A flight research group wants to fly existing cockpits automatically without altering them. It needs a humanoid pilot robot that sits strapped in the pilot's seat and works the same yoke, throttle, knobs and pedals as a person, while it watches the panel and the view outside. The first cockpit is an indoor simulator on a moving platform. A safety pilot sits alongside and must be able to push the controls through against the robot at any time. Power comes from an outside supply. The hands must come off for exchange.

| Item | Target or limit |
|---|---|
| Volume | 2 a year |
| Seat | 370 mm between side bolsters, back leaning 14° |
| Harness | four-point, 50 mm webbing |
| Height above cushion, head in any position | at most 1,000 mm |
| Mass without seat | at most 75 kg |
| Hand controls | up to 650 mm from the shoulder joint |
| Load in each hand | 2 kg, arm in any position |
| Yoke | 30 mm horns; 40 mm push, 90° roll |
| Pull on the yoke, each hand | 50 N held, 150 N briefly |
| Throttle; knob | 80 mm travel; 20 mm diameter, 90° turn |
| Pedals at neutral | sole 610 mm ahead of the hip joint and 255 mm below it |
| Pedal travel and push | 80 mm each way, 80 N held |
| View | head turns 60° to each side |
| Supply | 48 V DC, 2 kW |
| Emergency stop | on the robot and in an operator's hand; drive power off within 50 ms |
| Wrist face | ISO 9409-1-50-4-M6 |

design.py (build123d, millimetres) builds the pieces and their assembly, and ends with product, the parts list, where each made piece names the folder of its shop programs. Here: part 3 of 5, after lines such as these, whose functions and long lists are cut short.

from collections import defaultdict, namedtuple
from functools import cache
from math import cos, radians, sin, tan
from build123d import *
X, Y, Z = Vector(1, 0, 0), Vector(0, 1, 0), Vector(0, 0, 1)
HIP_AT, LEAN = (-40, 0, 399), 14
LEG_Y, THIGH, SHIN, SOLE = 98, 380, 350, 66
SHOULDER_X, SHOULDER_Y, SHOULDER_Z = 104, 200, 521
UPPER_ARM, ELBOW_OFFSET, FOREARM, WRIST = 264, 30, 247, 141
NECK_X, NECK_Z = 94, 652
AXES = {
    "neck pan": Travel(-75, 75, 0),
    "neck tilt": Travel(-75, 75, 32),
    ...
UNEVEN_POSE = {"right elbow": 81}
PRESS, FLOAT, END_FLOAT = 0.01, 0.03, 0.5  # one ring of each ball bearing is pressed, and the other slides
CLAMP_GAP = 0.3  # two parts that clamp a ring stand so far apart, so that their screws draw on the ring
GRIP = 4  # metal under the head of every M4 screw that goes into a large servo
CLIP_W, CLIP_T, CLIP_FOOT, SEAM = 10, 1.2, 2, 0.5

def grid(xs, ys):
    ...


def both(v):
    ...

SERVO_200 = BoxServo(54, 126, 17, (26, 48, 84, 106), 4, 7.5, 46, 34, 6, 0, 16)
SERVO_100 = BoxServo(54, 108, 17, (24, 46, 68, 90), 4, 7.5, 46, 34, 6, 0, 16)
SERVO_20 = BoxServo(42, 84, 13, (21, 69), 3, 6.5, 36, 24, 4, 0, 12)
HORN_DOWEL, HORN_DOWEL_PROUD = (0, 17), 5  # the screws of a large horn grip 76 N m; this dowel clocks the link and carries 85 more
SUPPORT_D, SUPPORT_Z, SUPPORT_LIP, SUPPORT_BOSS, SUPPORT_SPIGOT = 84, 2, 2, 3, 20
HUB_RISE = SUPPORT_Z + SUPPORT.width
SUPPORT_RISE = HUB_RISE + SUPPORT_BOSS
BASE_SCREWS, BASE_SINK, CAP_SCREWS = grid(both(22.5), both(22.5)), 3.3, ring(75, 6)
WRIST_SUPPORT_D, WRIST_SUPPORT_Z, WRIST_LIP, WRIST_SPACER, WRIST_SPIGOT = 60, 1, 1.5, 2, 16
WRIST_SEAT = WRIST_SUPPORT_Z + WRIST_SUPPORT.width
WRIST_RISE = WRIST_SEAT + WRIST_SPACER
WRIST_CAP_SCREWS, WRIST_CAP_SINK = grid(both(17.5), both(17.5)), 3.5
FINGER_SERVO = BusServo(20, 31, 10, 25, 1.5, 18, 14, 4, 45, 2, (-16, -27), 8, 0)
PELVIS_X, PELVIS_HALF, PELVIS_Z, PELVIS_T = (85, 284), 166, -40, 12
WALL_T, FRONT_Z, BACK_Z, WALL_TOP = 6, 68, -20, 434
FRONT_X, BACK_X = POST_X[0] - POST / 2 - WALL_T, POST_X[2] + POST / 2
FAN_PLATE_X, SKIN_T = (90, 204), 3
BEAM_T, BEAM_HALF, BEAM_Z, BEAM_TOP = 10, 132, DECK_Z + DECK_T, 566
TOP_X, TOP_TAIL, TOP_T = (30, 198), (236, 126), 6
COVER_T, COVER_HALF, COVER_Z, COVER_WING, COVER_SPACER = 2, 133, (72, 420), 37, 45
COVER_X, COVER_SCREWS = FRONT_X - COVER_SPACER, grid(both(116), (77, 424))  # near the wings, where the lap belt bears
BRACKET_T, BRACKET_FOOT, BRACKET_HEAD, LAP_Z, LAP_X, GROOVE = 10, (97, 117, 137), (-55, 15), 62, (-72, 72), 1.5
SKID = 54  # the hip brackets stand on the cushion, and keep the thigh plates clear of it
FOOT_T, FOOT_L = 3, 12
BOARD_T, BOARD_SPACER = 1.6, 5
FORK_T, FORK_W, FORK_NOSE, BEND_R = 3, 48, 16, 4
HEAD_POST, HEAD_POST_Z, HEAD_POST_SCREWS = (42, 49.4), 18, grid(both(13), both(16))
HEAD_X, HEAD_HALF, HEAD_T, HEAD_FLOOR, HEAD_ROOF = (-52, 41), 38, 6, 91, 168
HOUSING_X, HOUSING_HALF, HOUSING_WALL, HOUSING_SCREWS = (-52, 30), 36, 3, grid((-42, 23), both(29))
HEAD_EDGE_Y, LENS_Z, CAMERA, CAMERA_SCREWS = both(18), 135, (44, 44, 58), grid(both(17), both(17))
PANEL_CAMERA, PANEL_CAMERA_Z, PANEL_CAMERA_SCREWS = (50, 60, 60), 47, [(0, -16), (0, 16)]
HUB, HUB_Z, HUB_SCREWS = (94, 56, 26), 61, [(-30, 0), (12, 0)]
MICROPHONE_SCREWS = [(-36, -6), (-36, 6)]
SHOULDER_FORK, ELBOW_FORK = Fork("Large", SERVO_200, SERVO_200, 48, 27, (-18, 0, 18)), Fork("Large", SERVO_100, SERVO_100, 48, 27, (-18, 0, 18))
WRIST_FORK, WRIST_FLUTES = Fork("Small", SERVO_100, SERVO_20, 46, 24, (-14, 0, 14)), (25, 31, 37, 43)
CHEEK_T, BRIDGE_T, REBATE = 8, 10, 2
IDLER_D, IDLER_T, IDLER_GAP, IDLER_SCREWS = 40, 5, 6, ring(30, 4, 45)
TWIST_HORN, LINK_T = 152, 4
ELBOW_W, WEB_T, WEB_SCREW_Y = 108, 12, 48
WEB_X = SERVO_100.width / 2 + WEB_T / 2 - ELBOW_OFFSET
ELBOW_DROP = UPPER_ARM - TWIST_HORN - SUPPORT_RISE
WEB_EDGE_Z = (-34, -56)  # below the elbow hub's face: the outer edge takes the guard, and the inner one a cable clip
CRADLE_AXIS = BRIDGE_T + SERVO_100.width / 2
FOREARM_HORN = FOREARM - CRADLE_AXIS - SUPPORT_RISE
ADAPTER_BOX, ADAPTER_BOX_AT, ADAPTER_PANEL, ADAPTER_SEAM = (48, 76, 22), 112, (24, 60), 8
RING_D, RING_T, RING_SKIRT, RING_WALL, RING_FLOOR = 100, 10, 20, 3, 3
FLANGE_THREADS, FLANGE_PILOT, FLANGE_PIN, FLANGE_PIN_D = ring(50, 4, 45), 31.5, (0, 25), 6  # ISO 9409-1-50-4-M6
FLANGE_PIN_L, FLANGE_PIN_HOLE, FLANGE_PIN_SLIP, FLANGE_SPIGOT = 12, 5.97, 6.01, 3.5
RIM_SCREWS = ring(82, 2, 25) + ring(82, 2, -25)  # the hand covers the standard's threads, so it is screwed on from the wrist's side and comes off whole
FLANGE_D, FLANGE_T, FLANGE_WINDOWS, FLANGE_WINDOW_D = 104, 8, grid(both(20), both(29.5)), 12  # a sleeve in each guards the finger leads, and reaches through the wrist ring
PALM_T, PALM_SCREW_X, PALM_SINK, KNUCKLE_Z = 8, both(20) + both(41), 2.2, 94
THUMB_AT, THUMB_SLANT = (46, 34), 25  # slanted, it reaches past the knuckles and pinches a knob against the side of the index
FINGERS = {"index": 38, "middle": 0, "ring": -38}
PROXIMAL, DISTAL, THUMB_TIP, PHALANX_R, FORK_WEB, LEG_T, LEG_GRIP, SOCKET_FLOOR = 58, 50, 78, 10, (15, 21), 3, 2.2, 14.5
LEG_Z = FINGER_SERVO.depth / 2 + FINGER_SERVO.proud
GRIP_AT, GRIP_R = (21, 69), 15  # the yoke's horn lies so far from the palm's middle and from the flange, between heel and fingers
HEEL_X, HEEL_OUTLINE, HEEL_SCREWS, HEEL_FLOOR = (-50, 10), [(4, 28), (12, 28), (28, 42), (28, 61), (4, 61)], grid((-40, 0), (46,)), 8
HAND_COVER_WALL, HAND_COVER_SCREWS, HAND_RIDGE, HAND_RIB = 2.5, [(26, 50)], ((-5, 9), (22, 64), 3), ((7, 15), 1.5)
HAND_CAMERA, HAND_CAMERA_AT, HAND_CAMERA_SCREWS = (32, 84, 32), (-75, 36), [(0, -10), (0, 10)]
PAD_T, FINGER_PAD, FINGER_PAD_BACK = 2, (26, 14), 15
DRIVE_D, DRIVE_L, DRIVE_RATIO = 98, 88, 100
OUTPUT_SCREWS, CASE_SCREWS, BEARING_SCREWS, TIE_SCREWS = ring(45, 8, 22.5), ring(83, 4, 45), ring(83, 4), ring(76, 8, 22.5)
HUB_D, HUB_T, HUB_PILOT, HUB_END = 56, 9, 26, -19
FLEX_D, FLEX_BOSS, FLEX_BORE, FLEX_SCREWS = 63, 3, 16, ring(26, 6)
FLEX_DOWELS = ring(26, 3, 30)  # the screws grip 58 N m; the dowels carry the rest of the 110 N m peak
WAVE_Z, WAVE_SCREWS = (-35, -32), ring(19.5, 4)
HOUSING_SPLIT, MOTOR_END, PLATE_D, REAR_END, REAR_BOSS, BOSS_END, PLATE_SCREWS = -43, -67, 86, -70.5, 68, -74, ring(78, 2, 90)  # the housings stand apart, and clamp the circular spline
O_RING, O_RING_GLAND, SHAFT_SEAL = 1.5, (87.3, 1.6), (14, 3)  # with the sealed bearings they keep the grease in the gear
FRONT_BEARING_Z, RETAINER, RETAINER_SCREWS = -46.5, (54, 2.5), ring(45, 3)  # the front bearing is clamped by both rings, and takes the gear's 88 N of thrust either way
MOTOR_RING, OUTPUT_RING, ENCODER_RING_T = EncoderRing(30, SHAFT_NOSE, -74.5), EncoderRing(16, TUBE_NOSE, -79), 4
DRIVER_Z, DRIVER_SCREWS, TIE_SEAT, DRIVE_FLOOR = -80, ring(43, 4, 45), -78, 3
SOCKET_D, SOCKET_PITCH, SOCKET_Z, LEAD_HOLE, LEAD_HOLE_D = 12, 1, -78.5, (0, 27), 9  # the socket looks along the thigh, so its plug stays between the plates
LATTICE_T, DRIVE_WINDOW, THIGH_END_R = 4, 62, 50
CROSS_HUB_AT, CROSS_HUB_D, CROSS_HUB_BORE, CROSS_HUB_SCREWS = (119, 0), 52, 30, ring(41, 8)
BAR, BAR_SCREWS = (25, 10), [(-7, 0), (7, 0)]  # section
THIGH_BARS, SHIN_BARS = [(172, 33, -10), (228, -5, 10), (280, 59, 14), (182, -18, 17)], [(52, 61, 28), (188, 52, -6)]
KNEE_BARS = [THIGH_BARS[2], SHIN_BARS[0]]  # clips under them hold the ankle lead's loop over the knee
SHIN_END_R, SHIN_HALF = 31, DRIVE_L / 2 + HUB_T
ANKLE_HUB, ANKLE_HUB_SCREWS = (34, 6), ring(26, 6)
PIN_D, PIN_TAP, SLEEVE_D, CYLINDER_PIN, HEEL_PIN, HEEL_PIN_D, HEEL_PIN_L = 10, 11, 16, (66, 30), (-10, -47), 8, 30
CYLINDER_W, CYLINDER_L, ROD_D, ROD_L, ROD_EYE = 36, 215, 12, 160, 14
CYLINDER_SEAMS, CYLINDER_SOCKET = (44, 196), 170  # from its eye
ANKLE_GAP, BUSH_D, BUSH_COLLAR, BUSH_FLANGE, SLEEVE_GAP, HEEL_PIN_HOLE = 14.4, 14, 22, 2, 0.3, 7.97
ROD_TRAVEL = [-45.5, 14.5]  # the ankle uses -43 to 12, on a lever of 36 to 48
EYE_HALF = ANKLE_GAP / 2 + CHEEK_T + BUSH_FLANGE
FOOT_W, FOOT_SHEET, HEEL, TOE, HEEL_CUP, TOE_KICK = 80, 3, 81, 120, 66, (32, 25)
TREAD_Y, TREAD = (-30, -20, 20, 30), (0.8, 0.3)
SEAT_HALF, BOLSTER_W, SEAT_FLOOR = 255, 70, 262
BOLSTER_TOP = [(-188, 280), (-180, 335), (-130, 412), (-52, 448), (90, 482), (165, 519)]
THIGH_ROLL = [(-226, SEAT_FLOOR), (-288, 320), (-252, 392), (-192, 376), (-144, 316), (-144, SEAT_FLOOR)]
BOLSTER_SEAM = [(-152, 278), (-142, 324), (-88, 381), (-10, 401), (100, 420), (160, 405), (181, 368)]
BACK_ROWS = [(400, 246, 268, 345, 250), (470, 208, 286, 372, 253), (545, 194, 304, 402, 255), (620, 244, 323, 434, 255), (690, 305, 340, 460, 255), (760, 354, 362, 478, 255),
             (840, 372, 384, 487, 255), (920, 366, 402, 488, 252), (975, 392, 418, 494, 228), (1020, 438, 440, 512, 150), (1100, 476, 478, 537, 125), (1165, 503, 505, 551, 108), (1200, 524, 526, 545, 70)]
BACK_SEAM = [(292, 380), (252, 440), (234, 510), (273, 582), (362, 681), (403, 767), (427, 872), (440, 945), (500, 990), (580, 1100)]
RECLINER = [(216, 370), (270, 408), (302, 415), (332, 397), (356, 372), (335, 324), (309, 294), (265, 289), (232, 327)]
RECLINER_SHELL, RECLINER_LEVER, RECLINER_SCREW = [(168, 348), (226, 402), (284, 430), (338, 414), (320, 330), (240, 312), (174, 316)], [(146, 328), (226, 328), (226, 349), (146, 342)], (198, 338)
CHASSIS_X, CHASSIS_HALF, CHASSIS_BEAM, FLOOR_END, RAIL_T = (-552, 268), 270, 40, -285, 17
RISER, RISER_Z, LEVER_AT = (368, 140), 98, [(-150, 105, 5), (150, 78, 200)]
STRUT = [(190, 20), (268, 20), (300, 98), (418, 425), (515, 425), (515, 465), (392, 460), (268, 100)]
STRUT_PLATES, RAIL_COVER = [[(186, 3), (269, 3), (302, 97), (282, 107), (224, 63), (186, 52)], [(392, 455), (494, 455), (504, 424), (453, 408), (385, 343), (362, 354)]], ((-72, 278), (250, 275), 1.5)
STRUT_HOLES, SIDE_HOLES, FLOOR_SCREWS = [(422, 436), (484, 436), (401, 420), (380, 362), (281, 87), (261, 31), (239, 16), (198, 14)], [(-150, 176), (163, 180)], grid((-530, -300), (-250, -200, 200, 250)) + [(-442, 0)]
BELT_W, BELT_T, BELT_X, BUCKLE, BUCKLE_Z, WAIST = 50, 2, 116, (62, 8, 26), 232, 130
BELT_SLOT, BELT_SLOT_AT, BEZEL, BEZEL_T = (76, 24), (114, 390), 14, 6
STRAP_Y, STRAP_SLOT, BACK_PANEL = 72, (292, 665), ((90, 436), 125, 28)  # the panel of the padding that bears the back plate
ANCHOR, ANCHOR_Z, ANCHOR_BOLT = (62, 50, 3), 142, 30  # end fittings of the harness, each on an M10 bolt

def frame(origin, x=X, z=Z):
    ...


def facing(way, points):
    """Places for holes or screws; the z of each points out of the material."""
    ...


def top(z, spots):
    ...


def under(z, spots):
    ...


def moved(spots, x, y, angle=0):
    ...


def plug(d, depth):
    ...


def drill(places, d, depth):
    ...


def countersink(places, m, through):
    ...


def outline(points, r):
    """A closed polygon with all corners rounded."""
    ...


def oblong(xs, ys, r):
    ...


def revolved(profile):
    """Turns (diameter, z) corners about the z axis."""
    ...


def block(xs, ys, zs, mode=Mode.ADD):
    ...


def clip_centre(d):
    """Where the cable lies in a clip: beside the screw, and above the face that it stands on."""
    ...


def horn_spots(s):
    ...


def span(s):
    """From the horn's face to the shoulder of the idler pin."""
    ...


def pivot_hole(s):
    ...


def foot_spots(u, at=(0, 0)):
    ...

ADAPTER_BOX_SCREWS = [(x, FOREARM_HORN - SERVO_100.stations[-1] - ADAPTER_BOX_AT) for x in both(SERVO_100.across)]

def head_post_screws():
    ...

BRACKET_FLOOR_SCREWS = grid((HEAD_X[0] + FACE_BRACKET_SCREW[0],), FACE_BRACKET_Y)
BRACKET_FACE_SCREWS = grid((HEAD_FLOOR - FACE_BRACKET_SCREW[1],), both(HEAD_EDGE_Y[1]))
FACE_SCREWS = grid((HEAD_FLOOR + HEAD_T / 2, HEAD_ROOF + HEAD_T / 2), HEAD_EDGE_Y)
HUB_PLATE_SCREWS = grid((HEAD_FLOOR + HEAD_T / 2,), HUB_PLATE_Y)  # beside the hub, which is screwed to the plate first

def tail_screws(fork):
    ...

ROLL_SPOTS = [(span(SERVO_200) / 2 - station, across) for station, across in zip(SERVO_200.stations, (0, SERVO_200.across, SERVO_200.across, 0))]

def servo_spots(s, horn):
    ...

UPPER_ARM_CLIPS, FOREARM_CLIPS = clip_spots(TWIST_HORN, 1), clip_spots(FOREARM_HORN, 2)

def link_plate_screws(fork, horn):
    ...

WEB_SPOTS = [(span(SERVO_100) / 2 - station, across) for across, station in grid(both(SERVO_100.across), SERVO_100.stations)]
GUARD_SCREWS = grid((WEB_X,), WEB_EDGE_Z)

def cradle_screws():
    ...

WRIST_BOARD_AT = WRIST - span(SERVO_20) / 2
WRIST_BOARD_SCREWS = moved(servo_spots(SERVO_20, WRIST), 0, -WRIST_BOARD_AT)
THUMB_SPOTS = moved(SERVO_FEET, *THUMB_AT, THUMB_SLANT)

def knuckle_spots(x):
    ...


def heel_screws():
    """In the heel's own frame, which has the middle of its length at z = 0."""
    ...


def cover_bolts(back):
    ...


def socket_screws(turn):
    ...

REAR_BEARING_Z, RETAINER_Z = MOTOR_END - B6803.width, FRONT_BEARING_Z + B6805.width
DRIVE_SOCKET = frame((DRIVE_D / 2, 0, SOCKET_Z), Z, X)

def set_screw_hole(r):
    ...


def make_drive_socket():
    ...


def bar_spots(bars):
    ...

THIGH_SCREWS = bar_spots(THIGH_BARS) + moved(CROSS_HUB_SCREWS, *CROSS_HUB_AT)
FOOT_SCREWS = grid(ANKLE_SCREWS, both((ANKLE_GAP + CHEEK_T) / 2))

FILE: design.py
def foot_section(t):
    """The side view of a sheet of thickness t that has the foot's outer face."""
    kick, angle = TOE_KICK
    along, normal = Vector(cos(radians(angle)), sin(radians(angle))), Vector(-sin(radians(angle)), cos(radians(angle)))
    tip, crease = Vector(TOE, 0) + along * kick, (TOE - t * tan(radians(angle / 2)), t)
    with BuildSketch(Plane.XZ) as section:
        Polygon((-HEEL, HEEL_CUP), (-HEEL, 0), (TOE, 0), tip, tip + normal * t, crease, (t - HEEL, t), (t - HEEL, HEEL_CUP), align=None)
        fillet(section.vertices().filter_by(lambda v: abs(v.Y - t) < 0.01), BEND_R + FOOT_SHEET - t)
        fillet(section.vertices().filter_by(lambda v: abs(v.Y) < 0.01), BEND_R + FOOT_SHEET)
    return section.sketch


def make_foot_plate(treads=TREAD_Y):
    """Lies on z = 0 with its toe along x. The lines along it are engraved"""
    sheet, (wide, deep) = foot_section(FOOT_SHEET), TREAD
    line = sheet - foot_section(FOOT_SHEET - deep)
    with BuildPart() as p:
        extrude(sheet, FOOT_W / 2, both=True)
        fillet(p.edges().filter_by(Axis.X).group_by(Axis.Z)[-1], 8)
        countersink(under(0, FOOT_SCREWS), 3, FOOT_SHEET)
        for y in treads:
            extrude(Pos(0, y, 0) * line, wide / 2, both=True, mode=Mode.SUBTRACT)
    return p.part


def make_sole_pad():
    with BuildPart() as p:
        extrude(oblong((8 - HEEL, TOE - 4), both(FOOT_W / 2 - 2), 6), -PAD_T)
    return p.part


ANKLE_SOCKET = frame((CYLINDER_SOCKET, 0, CYLINDER_W / 2), -X, Z)


def make_ankle_cylinder():
    """Turned over, it has its socket on the outside of the other leg."""
    with BuildPart() as p:
        with BuildSketch(Plane.YZ.offset(14)) as section:
            Rectangle(CYLINDER_W, CYLINDER_W)
            chamfer(section.vertices(), 4)
        extrude(amount=CYLINDER_L - 14)
        for x in CYLINDER_SEAMS:  # end caps
            with BuildSketch(Plane.YZ.offset(x)):
                Rectangle(CYLINDER_W + 2, CYLINDER_W + 2)
                Rectangle(CYLINDER_W - 2 * SEAM, CYLINDER_W - 2 * SEAM, mode=Mode.SUBTRACT)
            extrude(amount=SEAM, both=True, mode=Mode.SUBTRACT)
        add(ANKLE_SOCKET * make_drive_socket())
        Cylinder(10, 2 * EYE_HALF)
        block((0, 14), both(10), both(EYE_HALF))
        drill(top(EYE_HALF, [(0, 0)]), PIN_D + 0.02, 2 * EYE_HALF)
        drill(facing(X, [(CYLINDER_L, 0, 0)]), ROD_D + 0.1, ROD_L - 40)
    return p.part


def make_ankle_rod():
    with BuildPart() as p:
        Cylinder(9, ROD_EYE)
        add(facing(X, [(-6, 0, 0)])[0] * plug(ROD_D, ROD_L - 6))
        drill(top(ROD_EYE / 2, [(0, 0)]), HEEL_PIN_D + 0.06, ROD_EYE)
    return p.part


# ================================================================ seat, chassis and belt: bought; solid and drawn from outside only
torso = Pos(*HIP_AT) * Rot(0, LEAN, 0)


def point(at, p=(0, 0, 0)):
    return (at * Pos(*p)).position


def way(at, v):
    return point(at, v) - at.position


def webbing(rows):
    """Each row: the middle of the webbing, the way of its width and the way of its thickness."""
    def section(centre, across, normal):
        normal = (normal - across * normal.dot(across)).normalized()
        return Wire.make_polygon([centre + across * a * BELT_W / 2 + normal * b * BELT_T / 2 for a, b in ((-1, -1), (1, -1), (1, 1), (-1, 1))])

    return Solid.make_loft([section(*row) for row in rows], ruled=True)


def make_lap_belt():
    """From an anchor on each side of the chassis up through the slot in the seat, and across the waist."""
    up, back, inner = way(torso, Z), way(torso, X), SEAT_HALF - BOLSTER_W
    rows = [
        (Vector(BELT_X, SEAT_HALF + 3, ANCHOR_Z - 8), X, -Y),
        (Vector(BELT_X, SEAT_HALF + 3, SEAT_FLOOR), X, -Y),
        (Vector(BELT_X, SEAT_HALF + BEZEL_T + 2, 364), X, -Y),
        (Vector(BELT_X, SEAT_HALF + BEZEL_T + 2, 380), X, -Y),
        (Vector(BELT_X, SEAT_HALF - 6, 392), X, -Z),
        (Vector(BELT_X - 6, inner - 2, 396), X, -Z),
        (Vector(BELT_X - 22, inner - 11, 416), (X + up / 3).normalized(), -Y),
        (point(torso, (COVER_X + 12, COVER_HALF + 14, WAIST - 8)), (up + back / 2).normalized(), back / 2 - Y),
        (point(torso, (COVER_X - COVER_T - BELT_T / 2, COVER_HALF + 1, WAIST)), up, back),
    ]
    with BuildPart() as p:
        add(webbing([[Vector(v.X, -v.Y, v.Z) for v in row] for row in rows] + rows[::-1]))
    return p.part


STRAP_X, CROSS_BAR_TOP = STRUT[4][0] + ANCHOR[2] + BELT_T / 2, STRUT[4][1] + 36


def make_shoulder_strap(side):
    """From an anchor on the chassis up behind the seat, through its back, over the top deck and down the chest to the lap belt."""
    up, back, y, edge, high = way(torso, Z), way(torso, X), side * STRAP_Y, TOP_X[0] - BELT_T / 2, BEAM_TOP + TOP_T + BELT_T / 2
    slot, belt = point(torso, (STRAP_SLOT[0], y, STRAP_SLOT[1])), COVER_X - COVER_T - 1.5 * BELT_T
    rows = [
        (Vector(STRAP_X, y, CROSS_BAR_TOP + 4), Y, X),
        (Vector(STRAP_X, y, slot.Z - 4), Y, X),
        (Vector(STRAP_X - 6, y, slot.Z + 2), Y, Z),
        (slot, Y, Z),
        (point(torso, (edge, y, high)), Y, up - back),
        (point(torso, (edge, y, BEAM_TOP)), Y, -back),
        (point(torso, (belt, side * (BELT_W / 2 + 1), WAIST + BELT_W / 2)), Y, -back),
        (point(torso, (belt, side * (BELT_W / 2 + 1), WAIST - BELT_W / 2)), Y, -back),
    ]
    with BuildPart() as p:
        add(webbing(rows))
    return p.part


def make_belt_anchor():
    """End fitting with its bolt; the webbing is sewn round its upper bar"""
    wide, long, thick = ANCHOR
    with BuildPart() as p:
        with BuildSketch():
            add(outline([(-wide / 2, 0), (-wide / 2, -16), (-12, -long), (12, -long), (wide / 2, -16), (wide / 2, 0)], 4))
            with Locations((0, -10)):
                Rectangle(BELT_W + 1, 4, mode=Mode.SUBTRACT)
        extrude(amount=thick)
        with BuildSketch(Plane.XY.offset(thick)), Locations((0, -ANCHOR_BOLT)):
            RegularPolygon(8, 6, major_radius=False)
        extrude(amount=6.4)
        add(top(0, [(0, -ANCHOR_BOLT)])[0] * plug(10, 16))
    return p.part


# On the chassis' sides behind the riser plates, and on the rear of its cross bar
ANCHORS = [place for side in (-1, 1) for place in (frame((BELT_X, side * (SEAT_HALF - 1), ANCHOR_Z), X * -side, Y * side), frame((STRUT[4][0], side * STRAP_Y, CROSS_BAR_TOP + 12), Y, X))]


def make_belt_buckle():
    with BuildPart() as p:
        Box(*BUCKLE)
        fillet(p.edges().filter_by(Axis.Y), 4)
        Box(BELT_W + 1, BELT_T + 1, BUCKLE[2], mode=Mode.SUBTRACT)
        Box(BELT_W, BUCKLE[1], 8, mode=Mode.SUBTRACT)
    return p.part


def make_seat_cushion():
    front, rear = point(torso, (PELVIS_X[0], 0, PELVIS_Z)), point(torso, (PELVIS_X[1] + 8, 0, PELVIS_Z))
    hollow, start = HIP_AT[2] - SKID, BOLSTER_TOP[1][0]  # the hip brackets bear here, and the pelvis plate behind them
    with BuildPart() as p:
        with BuildSketch(Plane.XZ):
            add(outline(THIGH_ROLL, 34))
        extrude(amount=SEAT_HALF - BOLSTER_W, both=True)
        fillet(p.edges().filter_by(Axis.Y, reverse=True), 24)
        with BuildSketch(Plane.XZ):
            Polygon((start, SEAT_FLOOR), (290, SEAT_FLOOR), (335, BACK_ROWS[0][0]), (rear.X + 24, BACK_ROWS[0][0]), (rear.X, rear.Z), (front.X, front.Z), (front.X - 14, hollow), (start, hollow), align=None)
        extrude(amount=SEAT_HALF - BOLSTER_W, both=True)
    return p.part


def make_seat_bolster():
    with BuildPart() as p:
        with BuildSketch(Plane.XZ):
            with BuildLine():
                Spline(*BOLSTER_TOP)
                Polyline(BOLSTER_TOP[-1], (178, 512), (216, 410), BOLSTER_SEAM[-1])
                Spline(*BOLSTER_SEAM)
                Line(BOLSTER_SEAM[0], BOLSTER_TOP[0])
            make_face()
        extrude(amount=BOLSTER_W / 2, both=True)
        fillet(p.edges().sort_by(SortBy.LENGTH)[-4:].sort_by(Axis.Z)[-2:], 24)
    return p.part


def make_seat_side():
    with BuildPart() as p:
        with BuildSketch(Plane.XZ):
            with BuildLine():
                Spline(*BOLSTER_SEAM)
                Polyline(BOLSTER_SEAM[-1], (211, BACK_ROWS[0][0]), (335, BACK_ROWS[0][0]), (290, SEAT_FLOOR), (BOLSTER_SEAM[0][0], SEAT_FLOOR), BOLSTER_SEAM[0])
            make_face()
            with Locations(BELT_SLOT_AT):
                SlotOverall(*BELT_SLOT, mode=Mode.SUBTRACT)
        extrude(amount=BOLSTER_W / 2, both=True)
    return p.part


def make_belt_guide():
    with BuildPart() as p:
        with BuildSketch():
            SlotOverall(BELT_SLOT[0] + 2 * BEZEL, BELT_SLOT[1] + 2 * BEZEL)
            SlotOverall(*BELT_SLOT, mode=Mode.SUBTRACT)
        extrude(amount=BEZEL_T / 2, both=True)
        fillet(p.edges().filter_by(Plane.XY), BEZEL_T / 2 - 0.2)
    return p.part

@cache
def seat_back():
    """The whole back, and the side view that parts its padding from its shell."""
    def section(z, wing, face, rear, half):
        k, deep = half / SEAT_HALF, rear - wing
        side = [(face, half - 170 * k), (face - 2, half - 105 * k), (wing + (face - wing) * 0.55, half - 72 * k), (wing, half - 32 * k), (wing + deep * 0.2, half - 2), (wing + deep * 0.6, half),
                (rear - deep * 0.08, half - 25 * k), (rear, half - 100 * k)]
        points = [(face, 0, z), *[(x, y, z) for x, y in side], (rear, 0, z), *[(x, -y, z) for x, y in side[::-1]]]
        return Wire([Edge.make_spline([Vector(q) for q in points], periodic=True, parameters=list(range(len(points) + 1)))])

    edge = [Vector(x, -300, z) for x, z in BACK_SEAM]
    front = Wire([Edge.make_spline(edge), *Wire.make_polygon([edge[-1], (580, -300, 1300), (100, -300, 1300), (100, -300, edge[0].Z), edge[0]], close=False).edges()])
    return Solid.make_loft([section(*row) for row in BACK_ROWS]), Solid.extrude(Face(front), Y * 600)


def back_panel():
    heights, half, deep = BACK_PANEL
    return torso * Solid.make_box(deep, 2 * half, heights[1] - heights[0], Plane((BACK_X + WALL_T, -half, heights[0])))


def strap_slots():
    high = point(torso, (STRAP_SLOT[0], 0, STRAP_SLOT[1])).Z
    for y in both(STRAP_Y):
        block((370, STRAP_X), (y - BELT_W / 2 - 4, y + BELT_W / 2 + 4), (high - 7, high + 9), Mode.SUBTRACT)


def make_back_padding():
    with BuildPart() as p:
        add(seat_back()[0])
        add(seat_back()[1], mode=Mode.INTERSECT)
        add(back_panel())
        strap_slots()
    return p.part


def make_back_shell():
    with BuildPart() as p:
        add(seat_back()[0])
        add(seat_back()[1], mode=Mode.SUBTRACT)
        add(back_panel(), mode=Mode.SUBTRACT)
        strap_slots()
    return p.part


def make_recliner():
    with BuildPart() as p:
        extrude(Plane.XZ * outline(RECLINER, 25), 9, both=True)
        chamfer(p.edges().filter_by(Axis.Y, reverse=True), 6)
        extrude(Plane.XZ * outline(RECLINER_SHELL, 12), 2, both=True)
        extrude(Plane.XZ * outline(RECLINER_LEVER, 6), 5, both=True)
        with BuildSketch(Plane.XZ), Locations(RECLINER_SCREW):
            Circle(4)
        extrude(amount=7, both=True)
    return p.part


def make_chassis():
    inner, high, (along, heights, proud) = CHASSIS_HALF - CHASSIS_BEAM, SEAT_FLOOR - RAIL_T, RAIL_COVER
    with BuildPart() as p:
        block(CHASSIS_X, both(CHASSIS_HALF), (0, CHASSIS_BEAM))
        block((CHASSIS_X[0] + CHASSIS_BEAM, FLOOR_END - CHASSIS_BEAM), both(inner), (0, CHASSIS_BEAM - 3), Mode.SUBTRACT)
        block((STRUT[4][0] - 40, STRUT[4][0]), both(CHASSIS_HALF - 2), (STRUT[4][1], CROSS_BAR_TOP))
        block((FLOOR_END, CHASSIS_X[1] - CHASSIS_BEAM), both(inner), (0, CHASSIS_BEAM), Mode.SUBTRACT)
        for side in (-1, 1):
            with BuildSketch(Plane.XZ.offset(-side * (inner + 12))):
                Polygon((-176, 40), (194, 40), (194, high - 30), (293, high - 30), (293, high), (-176, high), align=None)
                add(oblong((-130, 90), (60, 188), 6), mode=Mode.SUBTRACT)
            extrude(amount=12, both=True)
            extrude(Plane.XZ.offset(-side * (CHASSIS_HALF - 2)) * Face(Wire.make_polygon(STRUT)), 2, both=True)
            for plate in STRUT_PLATES:
                extrude(Plane.XZ.offset(-side * (CHASSIS_HALF + 1.5)) * outline(plate, 8), 1.5, both=True)
            block((-176, 194), sorted((side * inner, side * CHASSIS_HALF)), (CHASSIS_BEAM, 150))
            block((-176, 293), sorted((side * (inner - 60), side * inner)), (high - 5, high))
            block((-150, 280), sorted((side * (inner - 55), side * (inner - 15))), (high, SEAT_FLOOR))  # slide rail
            block(along, sorted((side * (inner - 15), side * SEAT_HALF)), (heights[0], SEAT_FLOOR))
            block(along, sorted((side * SEAT_HALF, side * (SEAT_HALF + proud))), heights)  # its cover
            block((BELT_X - 36, BELT_X + 36), sorted((side * (SEAT_HALF - 1), side * CHASSIS_HALF)), (ANCHOR_Z - ANCHOR[1] - 4, 150), Mode.SUBTRACT)
            drill(facing(Y * side, [(x, side * (CHASSIS_HALF + 3), z) for x, z in STRUT_HOLES]), 8, 7)
            drill(facing(Y * side, [(x, side * (SEAT_HALF - 1), z) for x, z in SIDE_HOLES]), 8, 24)
        add([place * plug(9, 3) for place in top(CHASSIS_BEAM + 3, FLOOR_SCREWS)])
        drill([place * Pos(0, -ANCHOR_BOLT, 0) for place in ANCHORS], 10, 20)
    return p.part


def make_riser_plate():
    with BuildPart() as p:
        with BuildSketch() as plan:
            Rectangle(*RISER)
            chamfer(plan.vertices().group_by(Axis.Y)[-1], 14)
            with Locations(*grid(both(160), (0,))):
                SlotOverall(110, 8, rotation=90, mode=Mode.SUBTRACT)
            with Locations(*grid(both(152), (-48, -24, 0, 24, 48))):
                SlotOverall(22, 8, mode=Mode.SUBTRACT)  # height notches
        extrude(amount=2.5, both=True)
    return p.part


def make_clamp_lever():
    with BuildPart() as p:
        revolved([(0, 0), (24, 0), (20, 22), (0, 22)])
        extrude(Pos(0, 0, 12) * outline([(0, -7), (72, -6), (72, 6), (0, 7)], 4), 10)
    return p.part


# ================================================================ placing the copies, in the order in which they go together
places, bodies = defaultdict(list), defaultdict(list, torso=[])
joins, joints, drives, couples, loops, tools = [], [], [], [], [], []
links, carriers = {"torso": torso, "floor": Pos()}, {"floor": "torso"}  # frames by name, and the body that carries one which is no link
FLIP = Rot(180, 0, 0)


def xyz(v):
    return [round(c, 5) + 0.0 for c in v]


def copy(piece, body, at):
    places[piece].append(at)
    name = f"{piece}-{len(places[piece])}"
    bodies[body].append(name)
    return name


class Group:
    """Steps of one sub-assembly. A piece comes from the side that its direction, in its own frame, points to."""

    def __init__(self, name, body):
        self.name, self.body, self.steps = name, body, []

    def step(self, names, direction=None, travel=None):
        self.steps.append({"put": names} if direction is None or not self.steps else {"put": names, "from": xyz(direction), "travel": travel})

    def put(self, piece, at, side=Z, travel=150, body=None):
        name = copy(piece, body or self.body, at)
        self.step([name], way(at, side), travel)
        return name

    def unit(self, parts, side=Z, travel=150):
        """The fixed and moving parts of a bought unit, each as (piece, body, place)."""
        names = [copy(*part) for part in parts]
        self.step(names, way(parts[0][2], side), travel)
        return names

    def screws(self, piece, at, pattern, sunk=0, body=None):
        spots = [at * place * Pos(0, 0, -sunk) for place in pattern]
        self.step([copy(piece, body or self.body, spot) for spot in spots], way(spots[0], Z), float(piece.rpartition("x")[2]) + sunk + 4)

    def clip(self, name, d, body, at, normal, run, beside, screw="Screw M4x8"):
        """A cable clip, screwed on at a point of a link; the cable runs beside the screw. Its frame is kept by name."""
        at, (side, high) = Vector(at), clip_centre(d)
        foot = links[body] * frame(at, beside.cross(normal), normal)
        self.put(f"Cable clip {d}", foot, Z, 20, body)
        self.screws(screw, foot, top(CLIP_FOOT, [(0, 0)]), body=body)
        links[name], carriers[name] = links[body] * frame(at + beside * side + normal * high, run, normal), body

    def add(self, group, direction=None, travel=200):
        first = not self.steps
        self.steps.append({"group": group.name, "steps": group.steps})
        self.steps.append({"put": ["@" + group.name]} if first else {"put": ["@" + group.name], "from": xyz(direction), "travel": travel})


def hinge(name, on, moves, at, axis, **more):
    joints.append({"name": name, "type": "hinge", "on": on, "moves": moves, "at": xyz(at.position), "axis": xyz(way(at, axis)), **more})


def axis(prefix, kind, on, moves, at, about, name=None):
    """Declares a robot axis, and returns the frame of the link that it has turned into the pose."""
    least, greatest, pose = AXES[kind]
    pose = UNEVEN_POSE.get(prefix + kind, pose)
    hinge(f"{prefix}{name or kind}", on, moves, at, about, range=[least - pose, greatest - pose])
    links[moves] = at * Rot(*(about * pose))
    return links[moves]


# N m and degrees a second at the joint. Rated torque of the two small servos is a fifth of stall; the leg drive is limited by its gear,
# as its motor gives 0.74 x 100 x 0.7 = 52; the ankle has 600 N on its shortest lever. Peaks of the box servos are estimates
# A finger's peak is what its limit of 1 A gives. The yoke's horn bears 35 mm from the knuckles: three fingers pull 72 N for long, and 290 N briefly
Rating = namedtuple("Rating", "rated peak speed")
RATINGS = {"Servo 200 W": Rating(44.7, 80, 175), "Servo 100 W": Rating(25.3, 45, 175), "Servo 20 W": Rating(5.1, 10, 175), "Neck servo": Rating(1.8, 9.2, 200), "Finger servo": Rating(0.84, 3.4, 300),
           "Leg drive": Rating(47, 110, 210), "Ankle cylinder": Rating(20, 36, 120)}


def drive(joint, by, kind):
    drives.append({"joint": joint, "by": by, **RATINGS[kind]._asdict(), "brake": False})


def servo(group, kind, joint, at, case, horn, side=Z, turn=0):
    names = group.unit([(kind, case, at), (kind + " horn", horn, at * Rot(0, 0, turn))], side)
    drive(joint, names, kind)


def box_servo(g, kind, joint, at, driven, case, body, side=Z):
    """The horn is turned to suit the frame of the part that it drives."""
    servo(g, kind, joint, at, case, body, side, same_way(at, driven))


def on_horn(g, piece, dowel, at, body):
    """The dowel is pressed into the piece on the bench, and slides into the horn, so that the servo's bearing is spared the press."""
    pinned = Group(f"{body} {piece.lower()}", body)
    seated = pinned.put(piece, at)
    joins.append([pinned.put(dowel, at * Pos(*HORN_DOWEL, -HORN_DOWEL_PROUD), -Z, 20), seated, "press"])
    g.add(pinned, way(at, Z), 30)


def support(g, at, driven, case, body):
    """The crossed roller bearing round a horn. The driven part's screws go through the hub, and clamp the inner ring."""
    hub = driven * Pos(0, 0, -SUPPORT_RISE)
    g.put("Bearing base", at, Z, 30, case)
    g.screws("Screw M3x8", at, top(SUPPORT_Z, BASE_SCREWS), BASE_SINK, case)
    on_horn(g, "Horn hub", "Long dowel", hub, body)
    g.unit([("Support bearing outer", case, at * Pos(0, 0, SUPPORT_Z)), ("Support bearing inner", body, hub * Pos(0, 0, SUPPORT_Z))], Z, 30)
    g.put("Bearing cap", at, Z, 30, case)
    g.screws("Screw M3x12", at, top(HUB_RISE + SUPPORT_LIP, CAP_SCREWS), 3, case)


def on_support(g, piece, at, body):
    g.put(piece, at, Z, 30, body)
    g.screws("Screw M4x20", at, top(GRIP - SUPPORT_BOSS, horn_spots(SERVO_200)), body=body)


def wrist_support(g, at, driven, case, body):
    """The same round the horn of wrist 3. The wrist ring's screws go through the hub, and clamp spacer and inner ring."""
    hub = driven * Pos(0, 0, -WRIST_RISE)
    g.put("Wrist base", at, Z, 30, case)
    g.put("Wrist hub", hub, Z, 30, body)
    g.unit([("Wrist bearing outer", case, at * Pos(0, 0, WRIST_SUPPORT_Z)), ("Wrist bearing inner", body, hub * Pos(0, 0, WRIST_SUPPORT_Z))], Z, 30)
    g.put("Wrist cap", at, Z, 30, case)
    g.screws("Screw M3x12", at, top(WRIST_SEAT + WRIST_LIP, WRIST_CAP_SCREWS), WRIST_CAP_SINK, case)
    g.put("Wrist spacer", hub, Z, 30, body)


def same_way(at, other):
    """The turn about its z axis that lines a horn up with the part that it drives."""
    x = way(at.inverse() * other, X)
    return Vector(1, 0, 0).get_signed_angle(x, Z) if abs(x.Y) > 1e-6 else 180 * (x.X < 0)


def bearing(group, size, at, outer, inner, side=Z):
    return group.unit([(f"Bearing {size} outer", outer, at), (f"Bearing {size} inner", inner, at)], side, 60)


def leg_drive(name, at, output, case, driven):
    """One hip or knee drive; output is its frame as the driven link has turned it."""
    rotor, g = name + " rotor", Group(name + " drive", case)
    links[name + " drive"], carriers[name + " drive"] = at, case
    g.put("Gear housing", at)
    g.unit([("Cross roller outer", case, at), ("Cross roller inner", driven, output)], Z, 30)
    g.screws("Screw M4x16", at, top(0, BEARING_SCREWS), 4.4)
    hub = Group(name + " hub", driven)
    flange, encoder_tube = hub.put("Output hub", output), hub.put("Encoder tube", output, -Z, 30)
    g.add(hub, way(at, Z), 110)
    dowels = [copy("Dowel", driven, output * place) for place in top(HUB_END - FLEX_BOSS, FLEX_DOWELS)]
    g.step(dowels, way(at, -Z), 30)
    flexspline = g.put("Flexspline", output, -Z, 80, driven)
    g.screws("Screw M4x10", output, under(HUB_END - FLEX_BOSS, FLEX_SCREWS), body=driven)
    g.put("Circular spline", at, -Z, 80)

    motor, shaft, rear = Group(name + " motor", case), Group(name + " shaft", rotor), Group(name + " rear plate", case)
    housing = motor.put("Motor housing", at)
    stator = motor.put("Stator", at, -Z, 40)
    _, front_ring = bearing(motor, 6805, at * Pos(0, 0, FRONT_BEARING_Z), case, rotor)
    motor.put("Bearing retainer", at, Z, 20)
    motor.screws("Sunk screw M3x8", at, top(RETAINER_Z + RETAINER[1], RETAINER_SCREWS))
    spindle, magnets, seal = shaft.put("Rotor shaft", at), shaft.put("Rotor", at, -Z, 40), shaft.put("Shaft seal", at * Pos(0, 0, WAVE_Z[0]), Z, 10)
    _, rear_ring = bearing(shaft, 6803, at * Pos(0, 0, REAR_BEARING_Z), case, rotor, -Z)
    motor.add(shaft, way(at, -Z), 60)
    wave = motor.put("Wave generator", at, Z, 30, rotor)
    motor.screws("Screw M2.5x8", at, top(WAVE_Z[1], WAVE_SCREWS), body=rotor)
    plate = rear.put("Bearing plate", at)
    rear.put("Wave washer", at, Z, 15)
    grommet = rear.put("Grommet", at * under(BOSS_END, [LEAD_HOLE])[0], Z, 15)
    motor.add(rear, way(at, -Z), 30)
    motor.screws("Screw M3x10", at, under(REAR_END, PLATE_SCREWS))
    motor.put("O-ring", at * Pos(0, 0, HOUSING_SPLIT + (CLAMP_GAP + O_RING_GLAND[1]) / 2), Z, 20)
    g.add(motor, way(at, -Z), 80)
    for piece, size, place, body in (("Motor encoder ring", MOTOR_RING, at, rotor), ("Output encoder ring", OUTPUT_RING, output, driven)):
        g.put(piece, place, -Z, 30, body)
        g.screws("Set screw M2x3", place, set_screw_hole(size), (size.outside - size.bore + FLOAT) / 2 - 3, body)
    g.put("Driver board", at, -Z, 30)
    g.screws("Screw M2.5x12", at, under(DRIVER_Z - BOARD_T, DRIVER_SCREWS))
    cover = Group(name + " cover", case)
    lid, bush = cover.put("Drive cover", at), cover.put("Encoder bush", at * Pos(0, 0, DRIVE_FLOOR - DRIVE_L), Z, 20)
    cover.put("Drive socket", at * DRIVE_SOCKET, Z, 20)
    g.add(cover, way(at, -Z), 30)
    g.screws("Screw M3x55", at, under(TIE_SEAT, TIE_SCREWS))
    g.put("Drive plug", at * DRIVE_SOCKET, Z, 12)

    joins.extend([*pair, "glue"] for pair in ((stator, housing), (magnets, spindle)))
    joins.extend([*pair, "press"] for pair in ((front_ring, spindle), (rear_ring, spindle), (seal, spindle), (encoder_tube, flange), (bush, lid), (grommet, plate), *[(dowel, flange) for dowel in dowels]))
    hinge(rotor, case, rotor, at, Z)
    drive(name, [stator, magnets], "Leg drive")
    return g, [wave, flexspline]


def leg(label, side):
    thigh_body, shin_body, foot_body = (f"{label} {part}" for part in ("thigh", "shin", "foot"))
    cylinder_body, rod_body, prefix = f"{label} ankle cylinder", f"{label} ankle rod", label + " "
    pelvis = torso * Pos(0, side * LEG_Y, 0)
    thigh = axis(prefix, "hip", "torso", thigh_body, pelvis * frame((0, 0, 0), -Z, Y), Z)
    shin = axis(prefix, "knee", thigh_body, shin_body, thigh * Pos(THIGH, 0, 0), -Z)
    foot = axis(prefix, "ankle", shin_body, foot_body, shin * Pos(SHIN, 0, 0), Z)
    outward = Pos(0, 0, side * DRIVE_L / 2) * (FLIP if side < 0 else Pos())
    bracket = pelvis * frame((0, 0, 0), X, Y)
    face = lambda half, spots, s: top(half, spots) if s > 0 else under(-half, spots)

    g = Group(label + " leg", thigh_body)
    g.put("Thigh plate", thigh * Pos(0, 0, side * (DRIVE_L + LATTICE_T) / 2))
    for kind, end, output, driven in (("hip", Pos(), bracket, "torso"), ("knee", Pos(THIGH, 0, 0) * Rot(0, 0, 180), shin, shin_body)):
        at = thigh * end * outward
        module, mesh = leg_drive(prefix + kind, at, output * outward, thigh_body, driven)
        couples.append({"follows": f"{prefix}{kind} rotor", "drive": prefix + kind, "ratio": DRIVE_RATIO * side, "between": mesh, "unit": True})
        g.add(module, way(at, -Z), 60)
        g.screws("Screw M4x25", at, top(LATTICE_T, CASE_SCREWS))

    def bars(piece, body, spots, travel):
        """The bar beside the knee gets its clip first."""
        for x, y, angle in spots:
            bar = Pos(x, y, 0) * Rot(0, 0, angle)
            if (x, y, angle) not in KNEE_BARS:
                g.put(piece, links[body] * bar, Z * -side, travel)
                continue
            fitted = Group(body + " knee bar", body)
            fitted.put(piece, links[body] * bar)
            fitted.clip(body + " knee clip", 5, body, point(bar, (0, -BAR[1] / 2, 0)), way(bar, -Y), way(bar, X), Z * side)
            g.add(fitted, Y * -side, travel)

    bars("Thigh bar", thigh_body, THIGH_BARS, 110)
    g.put("Cross hub", thigh * Pos(*CROSS_HUB_AT, 0), Z * -side, 110)
    g.screws("Screw M4x12", thigh, face(DRIVE_L / 2 + LATTICE_T, THIGH_SCREWS, side))
    g.put("Thigh plate", thigh * Pos(0, 0, -side * (DRIVE_L + LATTICE_T) / 2), Z * -side, 40)
    g.screws("Screw M4x12", thigh, face(DRIVE_L / 2 + LATTICE_T, THIGH_SCREWS + CASE_SCREWS + moved(CASE_SCREWS, THIGH, 0), -side))
    for kind, output, driven in (("hip", bracket, "torso"), ("knee", shin, shin_body)):
        at, idler = output * outward * Pos(0, 0, -DRIVE_L - 1) * FLIP, Group(f"{prefix}{kind} idler", driven)
        hub = idler.put("Idler hub", at)
        outer, _ = bearing(idler, 6803, at, driven, thigh_body, -Z)
        g.add(idler, way(at, Z), 30)
        joins.append([outer, hub, "press"])
    bar = Pos(*THIGH_BARS[0][:2], 0) * Rot(0, 0, THIGH_BARS[0][2])
    g.clip(prefix + "thigh clip", 14, thigh_body, point(bar, (0, BAR[1] / 2, 0)), way(bar, Y), way(bar, X), Z * -side)

    g.body = shin_body
    g.put("Shin plate", shin * Pos(0, 0, side * (SHIN_HALF + LATTICE_T / 2)), Z * side, 40)
    g.screws("Screw M4x20", shin, face(SHIN_HALF + LATTICE_T, OUTPUT_SCREWS, side))
    bars("Shin bar", shin_body, SHIN_BARS, 120)
    g.screws("Screw M4x12", shin, face(SHIN_HALF + LATTICE_T, bar_spots(SHIN_BARS), side))
    pins = (CYLINDER_PIN, (SHIN, 0))

    def sleeves(s):
        for piece, (x, y) in zip(("Sleeve", "Ankle hub"), pins):
            g.put(piece, shin * Pos(x, y, s * (EYE_HALF + SLEEVE_GAP)) * (FLIP if s < 0 else Pos()), Z * (-side * s), 120)

    for x, y in pins:
        g.put("Leg pin", shin * Pos(x, y, 0), Z * -side, 120)
    g.screws("Screw M5x12", shin, face(SHIN_HALF + LATTICE_T, pins, side))
    sleeves(side)

    eye, heel = point(shin, (*CYLINDER_PIN, 0)), point(foot, (*HEEL_PIN, 0))
    cylinder, rod = frame(eye, heel - eye, Y), frame(heel, heel - eye, Y)
    barrel = cylinder * (FLIP if side < 0 else Pos())
    sole, f = foot * frame((SOLE - PAD_T, 0, 0), Y, -X), Group(label + " foot", foot_body)
    links[cylinder_body] = cylinder
    cheeks = []
    for s in (-1, 1):
        at, cheek = foot * Pos(0, 0, s * (ANKLE_GAP + CHEEK_T) / 2), Group(f"{label} ankle cheek {s}", foot_body)
        cheeks.append(cheek.put("Ankle cheek", at))
        joins.append([cheek.put("Bush", at * (FLIP if s < 0 else Pos()) * Pos(0, 0, CHEEK_T / 2), Z, 20), cheeks[-1], "press"])
        f.add(cheek, way(foot, Z), 30)
        if s < 0:
            pin = f.put("Heel pin", foot * Pos(*HEEL_PIN, -HEEL_PIN_L / 2), Z, 40)
            drive(prefix + "ankle", f.unit([("Ankle cylinder", cylinder_body, barrel), ("Ankle rod", rod_body, rod)], Z * side, 50), "Ankle cylinder")
            f.put("Drive plug", barrel * ANKLE_SOCKET, Z, 12, cylinder_body)
    plate = f.put("Foot plate", sole, -Z, 100)
    f.screws("Sunk screw M3x12", sole, under(0, FOOT_SCREWS))
    joins.extend([[pin, cheeks[0], "press"], [pin, cheeks[1], "press"], [f.put("Sole pad", sole, -Z, 20), plate, "glue"]])
    g.add(f, Y * -side, 130)
    sleeves(-side)
    g.put("Shin plate", shin * Pos(0, 0, -side * (SHIN_HALF + LATTICE_T / 2)), Z * -side, 40)
    g.screws("Screw M4x10", shin, face(SHIN_HALF + LATTICE_T, OUTPUT_SCREWS, -side))
    g.screws("Screw M4x12", shin, face(SHIN_HALF + LATTICE_T, bar_spots(SHIN_BARS), -side))
    g.screws("Screw M5x12", shin, face(SHIN_HALF + LATTICE_T, pins, -side))
    for s in (-1, 1):
        g.screws("Screw M3x10", shin, face(SHIN_HALF + LATTICE_T, moved(ANKLE_HUB_SCREWS, SHIN, 0), s))
    hinge(cylinder_body, shin_body, cylinder_body, cylinder, Z)
    joints.append({"name": rod_body, "type": "slide", "on": cylinder_body, "moves": rod_body, "at": xyz(heel), "axis": xyz(way(rod, X)), "range": ROD_TRAVEL})
    loops.append({"between": [rod_body, foot_body], "at": xyz(heel), "axis": xyz(Y)})

    g.body = "torso"
    for s, screw in ((side, "Screw M4x25"), (-side, "Screw M4x16")):
        g.put("Hip bracket", pelvis * frame((0, s * (SHIN_HALF + BRACKET_T / 2), 0), X, -Y), Z * -s, 40)
        g.screws(screw, bracket, face(SHIN_HALF + BRACKET_T, OUTPUT_SCREWS, s))
    return g


def finger(prefix, body, at, kinds, names, turn=0):
    """Base servo, proximal link, second servo and distal link, built aside and put on the palm as one."""
    near, far, f = f"{prefix} proximal", f"{prefix} distal", Group(prefix, body)
    proximal = axis(prefix + " ", kinds[0], body, near, at, Z, names[0])
    second = proximal * Rot(turn, 0, 0) * Pos(PROXIMAL, 0, 0)
    distal = axis(prefix + " ", kinds[1], near, far, second, Z, names[1])

    def fork_screws(case, link, case_body, link_body):
        f.screws("Screw M2x6", link, top(LEG_Z + LEG_GRIP, horn_spots(FINGER_SERVO)), body=link_body)
        f.screws("Pivot screw 5x4", case, pivot_hole(FINGER_SERVO), body=case_body)

    servo(f, "Finger servo", f"{prefix} {names[0]}", at, body, near, turn=AXES[kinds[0]].pose)
    f.put("Thumb link" if turn else "Proximal link", proximal * (FLIP if turn < 0 else Pos()), X, 40, near)
    fork_screws(at, proximal, body, near)
    servo(f, "Finger servo", f"{prefix} {names[1]}", second, near, far, X, AXES[kinds[1]].pose)
    f.screws("Screw M2x6", proximal, socket_screws(turn), PALM_SINK, near)
    tip = f.put("Thumb tip" if turn else "Distal link", distal, X, 40, far)
    fork_screws(second, distal, near, far)
    joins.append([f.put("Finger pad", distal * frame(((THUMB_TIP if turn else DISTAL) - FINGER_PAD_BACK, PHALANX_R, 0), X, Y), Z, 10, far), tip, "glue"])
    return f


def hand(label, side, at):
    """Built aside, whole. The fingers' servos lie on the back of the palm, the thumb's on its front."""
    body, p = label + " hand", -side
    palm, g, off = at * frame((0, 0, 0), X, -Y), Group(body, body), p * (PALM_T + FINGER_SERVO.width) / 2
    face = lambda out, spots: under(-PALM_T / 2, spots) if out > 0 else top(PALM_T / 2, spots)
    flange = g.put("Hand flange", at)
    joins.append([g.put("Flange pin", at * Pos(*FLANGE_PIN, -FLANGE_PIN_L / 2), -Z, 20), flange, "press"])
    joins.extend([g.put("Lead sleeve", at * place, Z, 25), flange, "press"] for place in top(FLANGE_T, FLANGE_WINDOWS))
    plate = g.put("Palm", palm, Y, 30)
    g.screws("Screw M4x12", at, under(0, grid(PALM_SCREW_X, (0,))), FLANGE_T - 3.5)
    for name, x in FINGERS.items():
        g.add(finger(f"{label} {name}", body, at * frame((x, -off, KNUCKLE_Z), Z, X * -p), ("finger base", "finger middle"), ("base", "middle")), way(at, Z), 60)
        g.screws("Screw M2x10", palm, face(p, knuckle_spots(x)), PALM_SINK)
    slant = Pos(THUMB_AT[0], off, THUMB_AT[1]) * Rot(0, -THUMB_SLANT, 0)
    g.add(finger(f"{label} thumb", body, at * slant * frame((0, 0, 0), X, Z * p), ("thumb swing", "thumb bend"), ("swing", "bend"), 90 * p), way(at, X), 80)
    g.screws("Screw M2x10", palm, face(-p, THUMB_SPOTS), PALM_SINK)
    g.put(f"{label.capitalize()} hand cover", at, Y * -p, 60)
    g.screws("Tapping screw 2.9x16", palm, face(p, HAND_COVER_SCREWS))
    g.screws("Screw M3x40", at, cover_bolts(-p))
    heel = at * frame((sum(HEEL_X) / 2, 0, 0), Y * p, X * p)
    g.put("Palm heel", heel, -Z * p, 80)
    g.screws("Screw M4x16", heel, heel_screws())
    g.put("Hand camera", at * frame((HAND_CAMERA_AT[0], -p * PALM_T / 2, HAND_CAMERA_AT[1]), X, Y * -p), Z, 60)
    g.screws("Screw M3x12", palm, face(p, moved(HAND_CAMERA_SCREWS, *HAND_CAMERA_AT)))
    joins.append([g.put("Palm pad", palm * Pos(0, 0, -p * (PALM_T + PAD_T) / 2), Z * -p, 8), plate, "glue"])
    tools.append({"on": plate, "at": xyz(point(at, (0, p * GRIP_AT[0], GRIP_AT[1]))), "payload_kg": 2})
    return g


def fork_frames(fork, at):
    """at: on the horn's face, x along the tail. Gives the frames of the idler plate and of the bridge."""
    gap = span(fork.servo)
    return at * Pos(0, 0, -gap) * FLIP, at * frame((fork.reach, 0, -gap / 2), Z, X)


def horn_side(g, fork, case, at, case_body, body):
    """The idler pin on a servo's back, and the horn plate on its front."""
    base = case * Pos(0, 0, -fork.servo.length) * FLIP
    g.put("Idler pin", base, Z, 30, case_body)
    g.screws("Screw M3x8", base, top(IDLER_T, IDLER_SCREWS), 3, case_body)
    on_horn(g, fork.size + " horn plate", "Dowel", at, body)
    g.screws("Screw M4x10", at, top(GRIP, horn_spots(fork.servo)), body=body)


def close_fork(g, fork, at, case_body, body):
    """The idler plate comes last, and its bearing floats on the pin."""
    rear, idler = fork_frames(fork, at)[0], Group(body + " idler plate", body)
    g.screws("Screw M4x14", at, top(CHEEK_T, tail_screws(fork)), body=body)
    plate = idler.put(fork.size + " idler plate", rear)
    outer, _ = bearing(idler, 6803, rear, body, case_body, -Z)
    g.add(idler, way(rear, Z), 20)
    g.screws("Screw M4x14", rear, top(CHEEK_T, tail_screws(fork)), body=body)
    joins.append([outer, plate, "press"])


def link_plate(link, out, half):
    """Frame of a plate that lies on one flank of a link; its y runs down the link."""
    return link * frame(out * half, out.cross(Z), out)

def arm(label, side):
    prefix = label + " "
    shoulder_body, upper_body, elbow_body, fore_body, wrist_body, carpus_body, hand_body = (prefix + part for part in ("shoulder", "upper arm", "elbow bracket", "forearm", "wrist cradle", "wrist", "hand"))
    shoulder = axis(prefix, "shoulder pitch", "torso", shoulder_body, torso * Pos(SHOULDER_X, side * SHOULDER_Y, SHOULDER_Z), Y)
    upper = axis(prefix, "shoulder roll", shoulder_body, upper_body, shoulder, X * side)
    twist = axis(prefix, "arm twist", upper_body, elbow_body, upper * Pos(0, 0, -TWIST_HORN - SUPPORT_RISE), Z * side)
    elbow = twist * Pos(-ELBOW_OFFSET, 0, -ELBOW_DROP)
    fore = axis(prefix, "elbow", elbow_body, fore_body, elbow, Y)
    cradle = axis(prefix, "wrist 1", fore_body, wrist_body, fore * Pos(0, 0, -FOREARM_HORN - SUPPORT_RISE), Z * side)
    centre = cradle * Pos(0, 0, -CRADLE_AXIS)
    carpus = axis(prefix, "wrist 2", wrist_body, carpus_body, centre, Y)
    wrist = axis(prefix, "wrist 3", carpus_body, hand_body, carpus * Pos(0, 0, -WRIST), Z * side)
    g = Group(label + " arm", upper_body)

    # upper arm: two plates clamp the roll and twist servos
    roll, roll_fork = upper * frame((-span(SERVO_200) / 2, 0, 0), Z, -X), shoulder * frame((-span(SERVO_200) / 2, 0, 0), Y * -side, -X)
    plates, twister, hub = [link_plate(upper, Y * s, SERVO_200.width / 2) for s in (-side, side)], upper * frame((0, 0, -TWIST_HORN), X, -Z), twist * FLIP
    g.put("Upper arm plate", plates[0])
    box_servo(g, "Servo 200 W", prefix + "shoulder roll", roll, roll_fork, upper_body, shoulder_body, X)
    box_servo(g, "Servo 100 W", prefix + "arm twist", twister, hub, upper_body, elbow_body)
    g.put("Upper arm plate", plates[1], Z, 30)
    for plate in plates:
        g.screws("Screw M4x10", plate, top(LINK_T, ROLL_SPOTS + servo_spots(SERVO_100, TWIST_HORN)))
    horn_side(g, SHOULDER_FORK, roll, roll_fork, upper_body, shoulder_body)
    support(g, twister, hub, upper_body, elbow_body)
    (across, down), slant = UPPER_ARM_CLIPS[1], Rot(0, 32, 0)
    g.clip(prefix + "upper arm clip", 12, upper_body, (across, side * (SERVO_100.width / 2 + LINK_T), -down), Y * side, way(slant, -Z), way(slant, -X), "Screw M4x12")
    g.clip(prefix + "twist clip", 5, upper_body, (across, -side * (SERVO_100.width / 2 + LINK_T), -down), Y * -side, -Z, -X, "Screw M4x12")

    # elbow: the servo stands off to the front, so that the forearm folds flat
    g.body, web = elbow_body, elbow * frame((SERVO_100.width / 2, 0, 0), Y, X)
    on_support(g, "Elbow hub", hub, elbow_body)
    g.put("Elbow web", web, -Y, 30)
    g.screws("Screw M6x20", hub, under(0, grid((WEB_X,), both(WEB_SCREW_Y))))
    case, fork = elbow * frame((0, side * span(SERVO_100) / 2, 0), Z, Y * side), fore * frame((0, side * span(SERVO_100) / 2, 0), -Z, Y * side)
    box_servo(g, "Servo 100 W", prefix + "elbow", case, fork, elbow_body, fore_body, -X)
    g.screws("Screw M4x14", web, top(8, WEB_SPOTS))
    g.put("Elbow guard", twist * frame((0, side * (ELBOW_W + SKIN_T) / 2, 0), X, -Y), Z * -side, 20)
    g.screws("Screw M4x10", twist, facing(Y * side, [(x, side * (ELBOW_W / 2 + SKIN_T), z) for x, z in GUARD_SCREWS]))
    g.clip(prefix + "elbow clip", 5, elbow_body, (WEB_X, -side * ELBOW_W / 2, WEB_EDGE_Z[0]), Y * -side, -Z, -X)

    def link(fork_size, case, fork, case_body, body, link_frame, bridge, plate, screw, thick, horn, carried):
        """Bridge and fork on one servo, and two plates that carry the group of the next."""
        g.body = body
        horn_side(g, fork_size, case, fork, case_body, body)
        g.put(bridge, fork_frames(fork_size, fork)[1], Z, 30)
        close_fork(g, fork_size, fork, case_body, body)
        flanks = [link_plate(link_frame, X * k, fork_size.carries.width / 2) for k in (-1, 1)]
        g.put(plate, flanks[0], Z, 20)
        g.add(carried, way(link_frame, -Z), 150)
        g.put(plate, flanks[1], Z, 20)
        for flank in flanks:
            g.screws(screw, flank, top(thick, link_plate_screws(fork_size, horn)))

    unit, turner = Group(prefix + "wrist 1 unit", fore_body), fore * frame((0, 0, -FOREARM_HORN), Y, -Z)
    box_servo(unit, "Servo 100 W", prefix + "wrist 1", turner, cradle * FLIP, fore_body, wrist_body)
    support(unit, turner, cradle * FLIP, fore_body, wrist_body)
    link(ELBOW_FORK, case, fork, elbow_body, fore_body, fore, "Elbow bridge", "Forearm plate", "Screw M4x10", LINK_T, FOREARM_HORN, unit)
    adapter = link_plate(fore, Y * side, SERVO_100.width / 2) * Pos(0, ADAPTER_BOX_AT, 0)
    g.put("Bus adapter", adapter, Z, 30)
    g.screws("Screw M4x10", adapter, top(ADAPTER_BOX[2], ADAPTER_BOX_SCREWS), ADAPTER_BOX[2] - GRIP)
    across, down = FOREARM_CLIPS[1]
    g.clip(prefix + "forearm clip", 12, fore_body, (-SERVO_100.width / 2 - LINK_T, side * across, -down), -X, -Z, Y * side, "Screw M4x12")

    # wrist
    g.body = wrist_body
    on_support(g, "Wrist cradle", cradle * FLIP, wrist_body)
    case, fork = centre * frame((0, side * span(SERVO_100) / 2, 0), X, Y * side), carpus * frame((0, side * span(SERVO_100) / 2, 0), -Z, Y * side)
    box_servo(g, "Servo 100 W", prefix + "wrist 2", case, fork, wrist_body, carpus_body, Y * side)
    for screws in (cradle_screws()[:4], cradle_screws()[4:]):
        g.screws("Sunk screw M4x12", cradle * FLIP, screws)
    unit, roller, disc = Group(prefix + "wrist 3 unit", hand_body), carpus * frame((0, 0, -WRIST), Y, -Z), wrist * frame((0, 0, -WRIST_RISE), -X, -Z)
    box_servo(unit, "Servo 20 W", prefix + "wrist 3", roller, disc, carpus_body, hand_body)
    wrist_support(unit, roller, disc, carpus_body, hand_body)
    unit.put("Wrist ring", disc, Z, 30)
    unit.screws("Screw M3x16", disc, top(RING_FLOOR, horn_spots(SERVO_20)))
    links[hand_body] = disc * Pos(0, 0, RING_T)
    unit.add(hand(label, side, links[hand_body]), way(disc, Z), 30)
    unit.screws("Screw M4x16", disc, under(0, RIM_SCREWS))  # on the finished arm, wrist 3 turns each of these out to the driver
    link(WRIST_FORK, case, fork, wrist_body, carpus_body, carpus, "Wrist bridge", "Wrist plate", "Screw M3x8", SKIN_T, WRIST, unit)
    for s in (-1, 1):
        flank = link_plate(carpus, Y * s, SERVO_20.width / 2) * Pos(0, WRIST_BOARD_AT, 0)
        g.step([copy("Board spacer", carpus_body, flank * place) for place in top(0, WRIST_BOARD_SCREWS)], way(flank, Z), 20)
        g.put("Wrist board", flank * Pos(0, 0, BOARD_SPACER), Z, 30)
        g.screws("Screw M3x12", flank, top(BOARD_SPACER + BOARD_T, WRIST_BOARD_SCREWS))
    return g, roll_fork


TILT_SERVO = frame((0, 0, 0), -Z, -Y)


def head():
    deck = torso * Pos(NECK_X, 0, NECK_Z)
    neck = axis("", "neck pan", "torso", "neck", deck, Z)
    at = axis("", "neck tilt", "neck", "head", neck, -Y)
    g, floor, roof = Group("head", "head"), at * Pos(0, 0, HEAD_FLOOR), at * Pos(0, 0, HEAD_ROOF)
    g.put("Head post", at)
    servo(g, "Neck servo", "neck tilt", at * TILT_SERVO, "head", "neck", X, -AXES["neck tilt"].pose)
    for screws in (head_post_screws()[:2], head_post_screws()[2:]):
        g.screws("Screw M2.5x8", at, screws)
    g.put("Head floor", floor, Z, 20)
    g.screws("Tapping screw 2.9x16", floor, top(HEAD_T, HEAD_POST_SCREWS))
    g.put("Face bracket", at, -X, 30)
    g.screws("Tapping screw 2.9x16", floor, top(HEAD_T, BRACKET_FLOOR_SCREWS))
    g.put("Camera housing", floor * Pos(0, 0, HEAD_T), Z, 20)
    g.screws("Tapping screw 2.9x16", floor, under(0, HOUSING_SCREWS))
    g.put("Head roof", roof, Z, 20)
    g.screws("Tapping screw 2.9x16", roof, top(HEAD_T, HOUSING_SCREWS))
    g.put("Microphone", roof * Pos(0, 0, HEAD_T), Z, 20)
    g.screws("Screw M3x8", roof, top(HEAD_T + SKIN_T, MICROPHONE_SCREWS))
    f, face = Group("face", "head"), at * frame((HEAD_X[0], 0, 0), Z, -X)
    f.put("Face plate", face)
    f.put("Camera", face * Pos(LENS_Z, 0, 0), -Z, 30)
    f.screws("Screw M3x8", face, top(SKIN_T, moved(CAMERA_SCREWS, LENS_Z, 0)))
    f.put("Panel camera", face * Pos(PANEL_CAMERA_Z, 0, SKIN_T), Z, 30)
    f.screws("Screw M3x8", face, under(0, moved(PANEL_CAMERA_SCREWS, PANEL_CAMERA_Z, 0)))
    g.add(f, way(face, Z), 100)
    g.screws("Screw M3x8", face, top(SKIN_T, FACE_SCREWS))
    g.screws("Tapping screw 2.9x16", face, top(SKIN_T, BRACKET_FACE_SCREWS))
    g.unit([(piece, "head", face * Pos(LENS_Z, 0, SKIN_T + 2)) for piece in ("Lens", "Lens hood")], Z, 30)
    h, rear = Group("hub", "head"), at * frame((HEAD_X[1], 0, 0), Z, X)
    h.put("Hub plate", rear)
    h.put("USB hub", rear * Pos(HUB_Z, 0, SKIN_T), Z, 30)
    h.screws("Screw M3x8", rear, under(0, moved(HUB_SCREWS, HUB_Z, 0)))
    g.add(h, way(rear, Z), 30)
    g.screws("Screw M3x10", rear, top(SKIN_T, HUB_PLATE_SCREWS))
    return g, neck


def mount(g, piece, unit, plate, at):
    g.put(piece, plate * Pos(*at, 0), Z, unit.height + 20)
    g.screws("Screw M4x8", plate, top(FOOT_T, foot_spots(unit, at)))


def flank(y):
    """Frame of an upright plate that is drawn in the torso's (x, z)."""
    return torso * frame((0, y, 0), X, -Y)


def wall(x, out):
    """Frame of an upright plate that is drawn in the torso's (y, z) and faces out."""
    return torso * frame((x, 0, 0), Y * out, X * out)
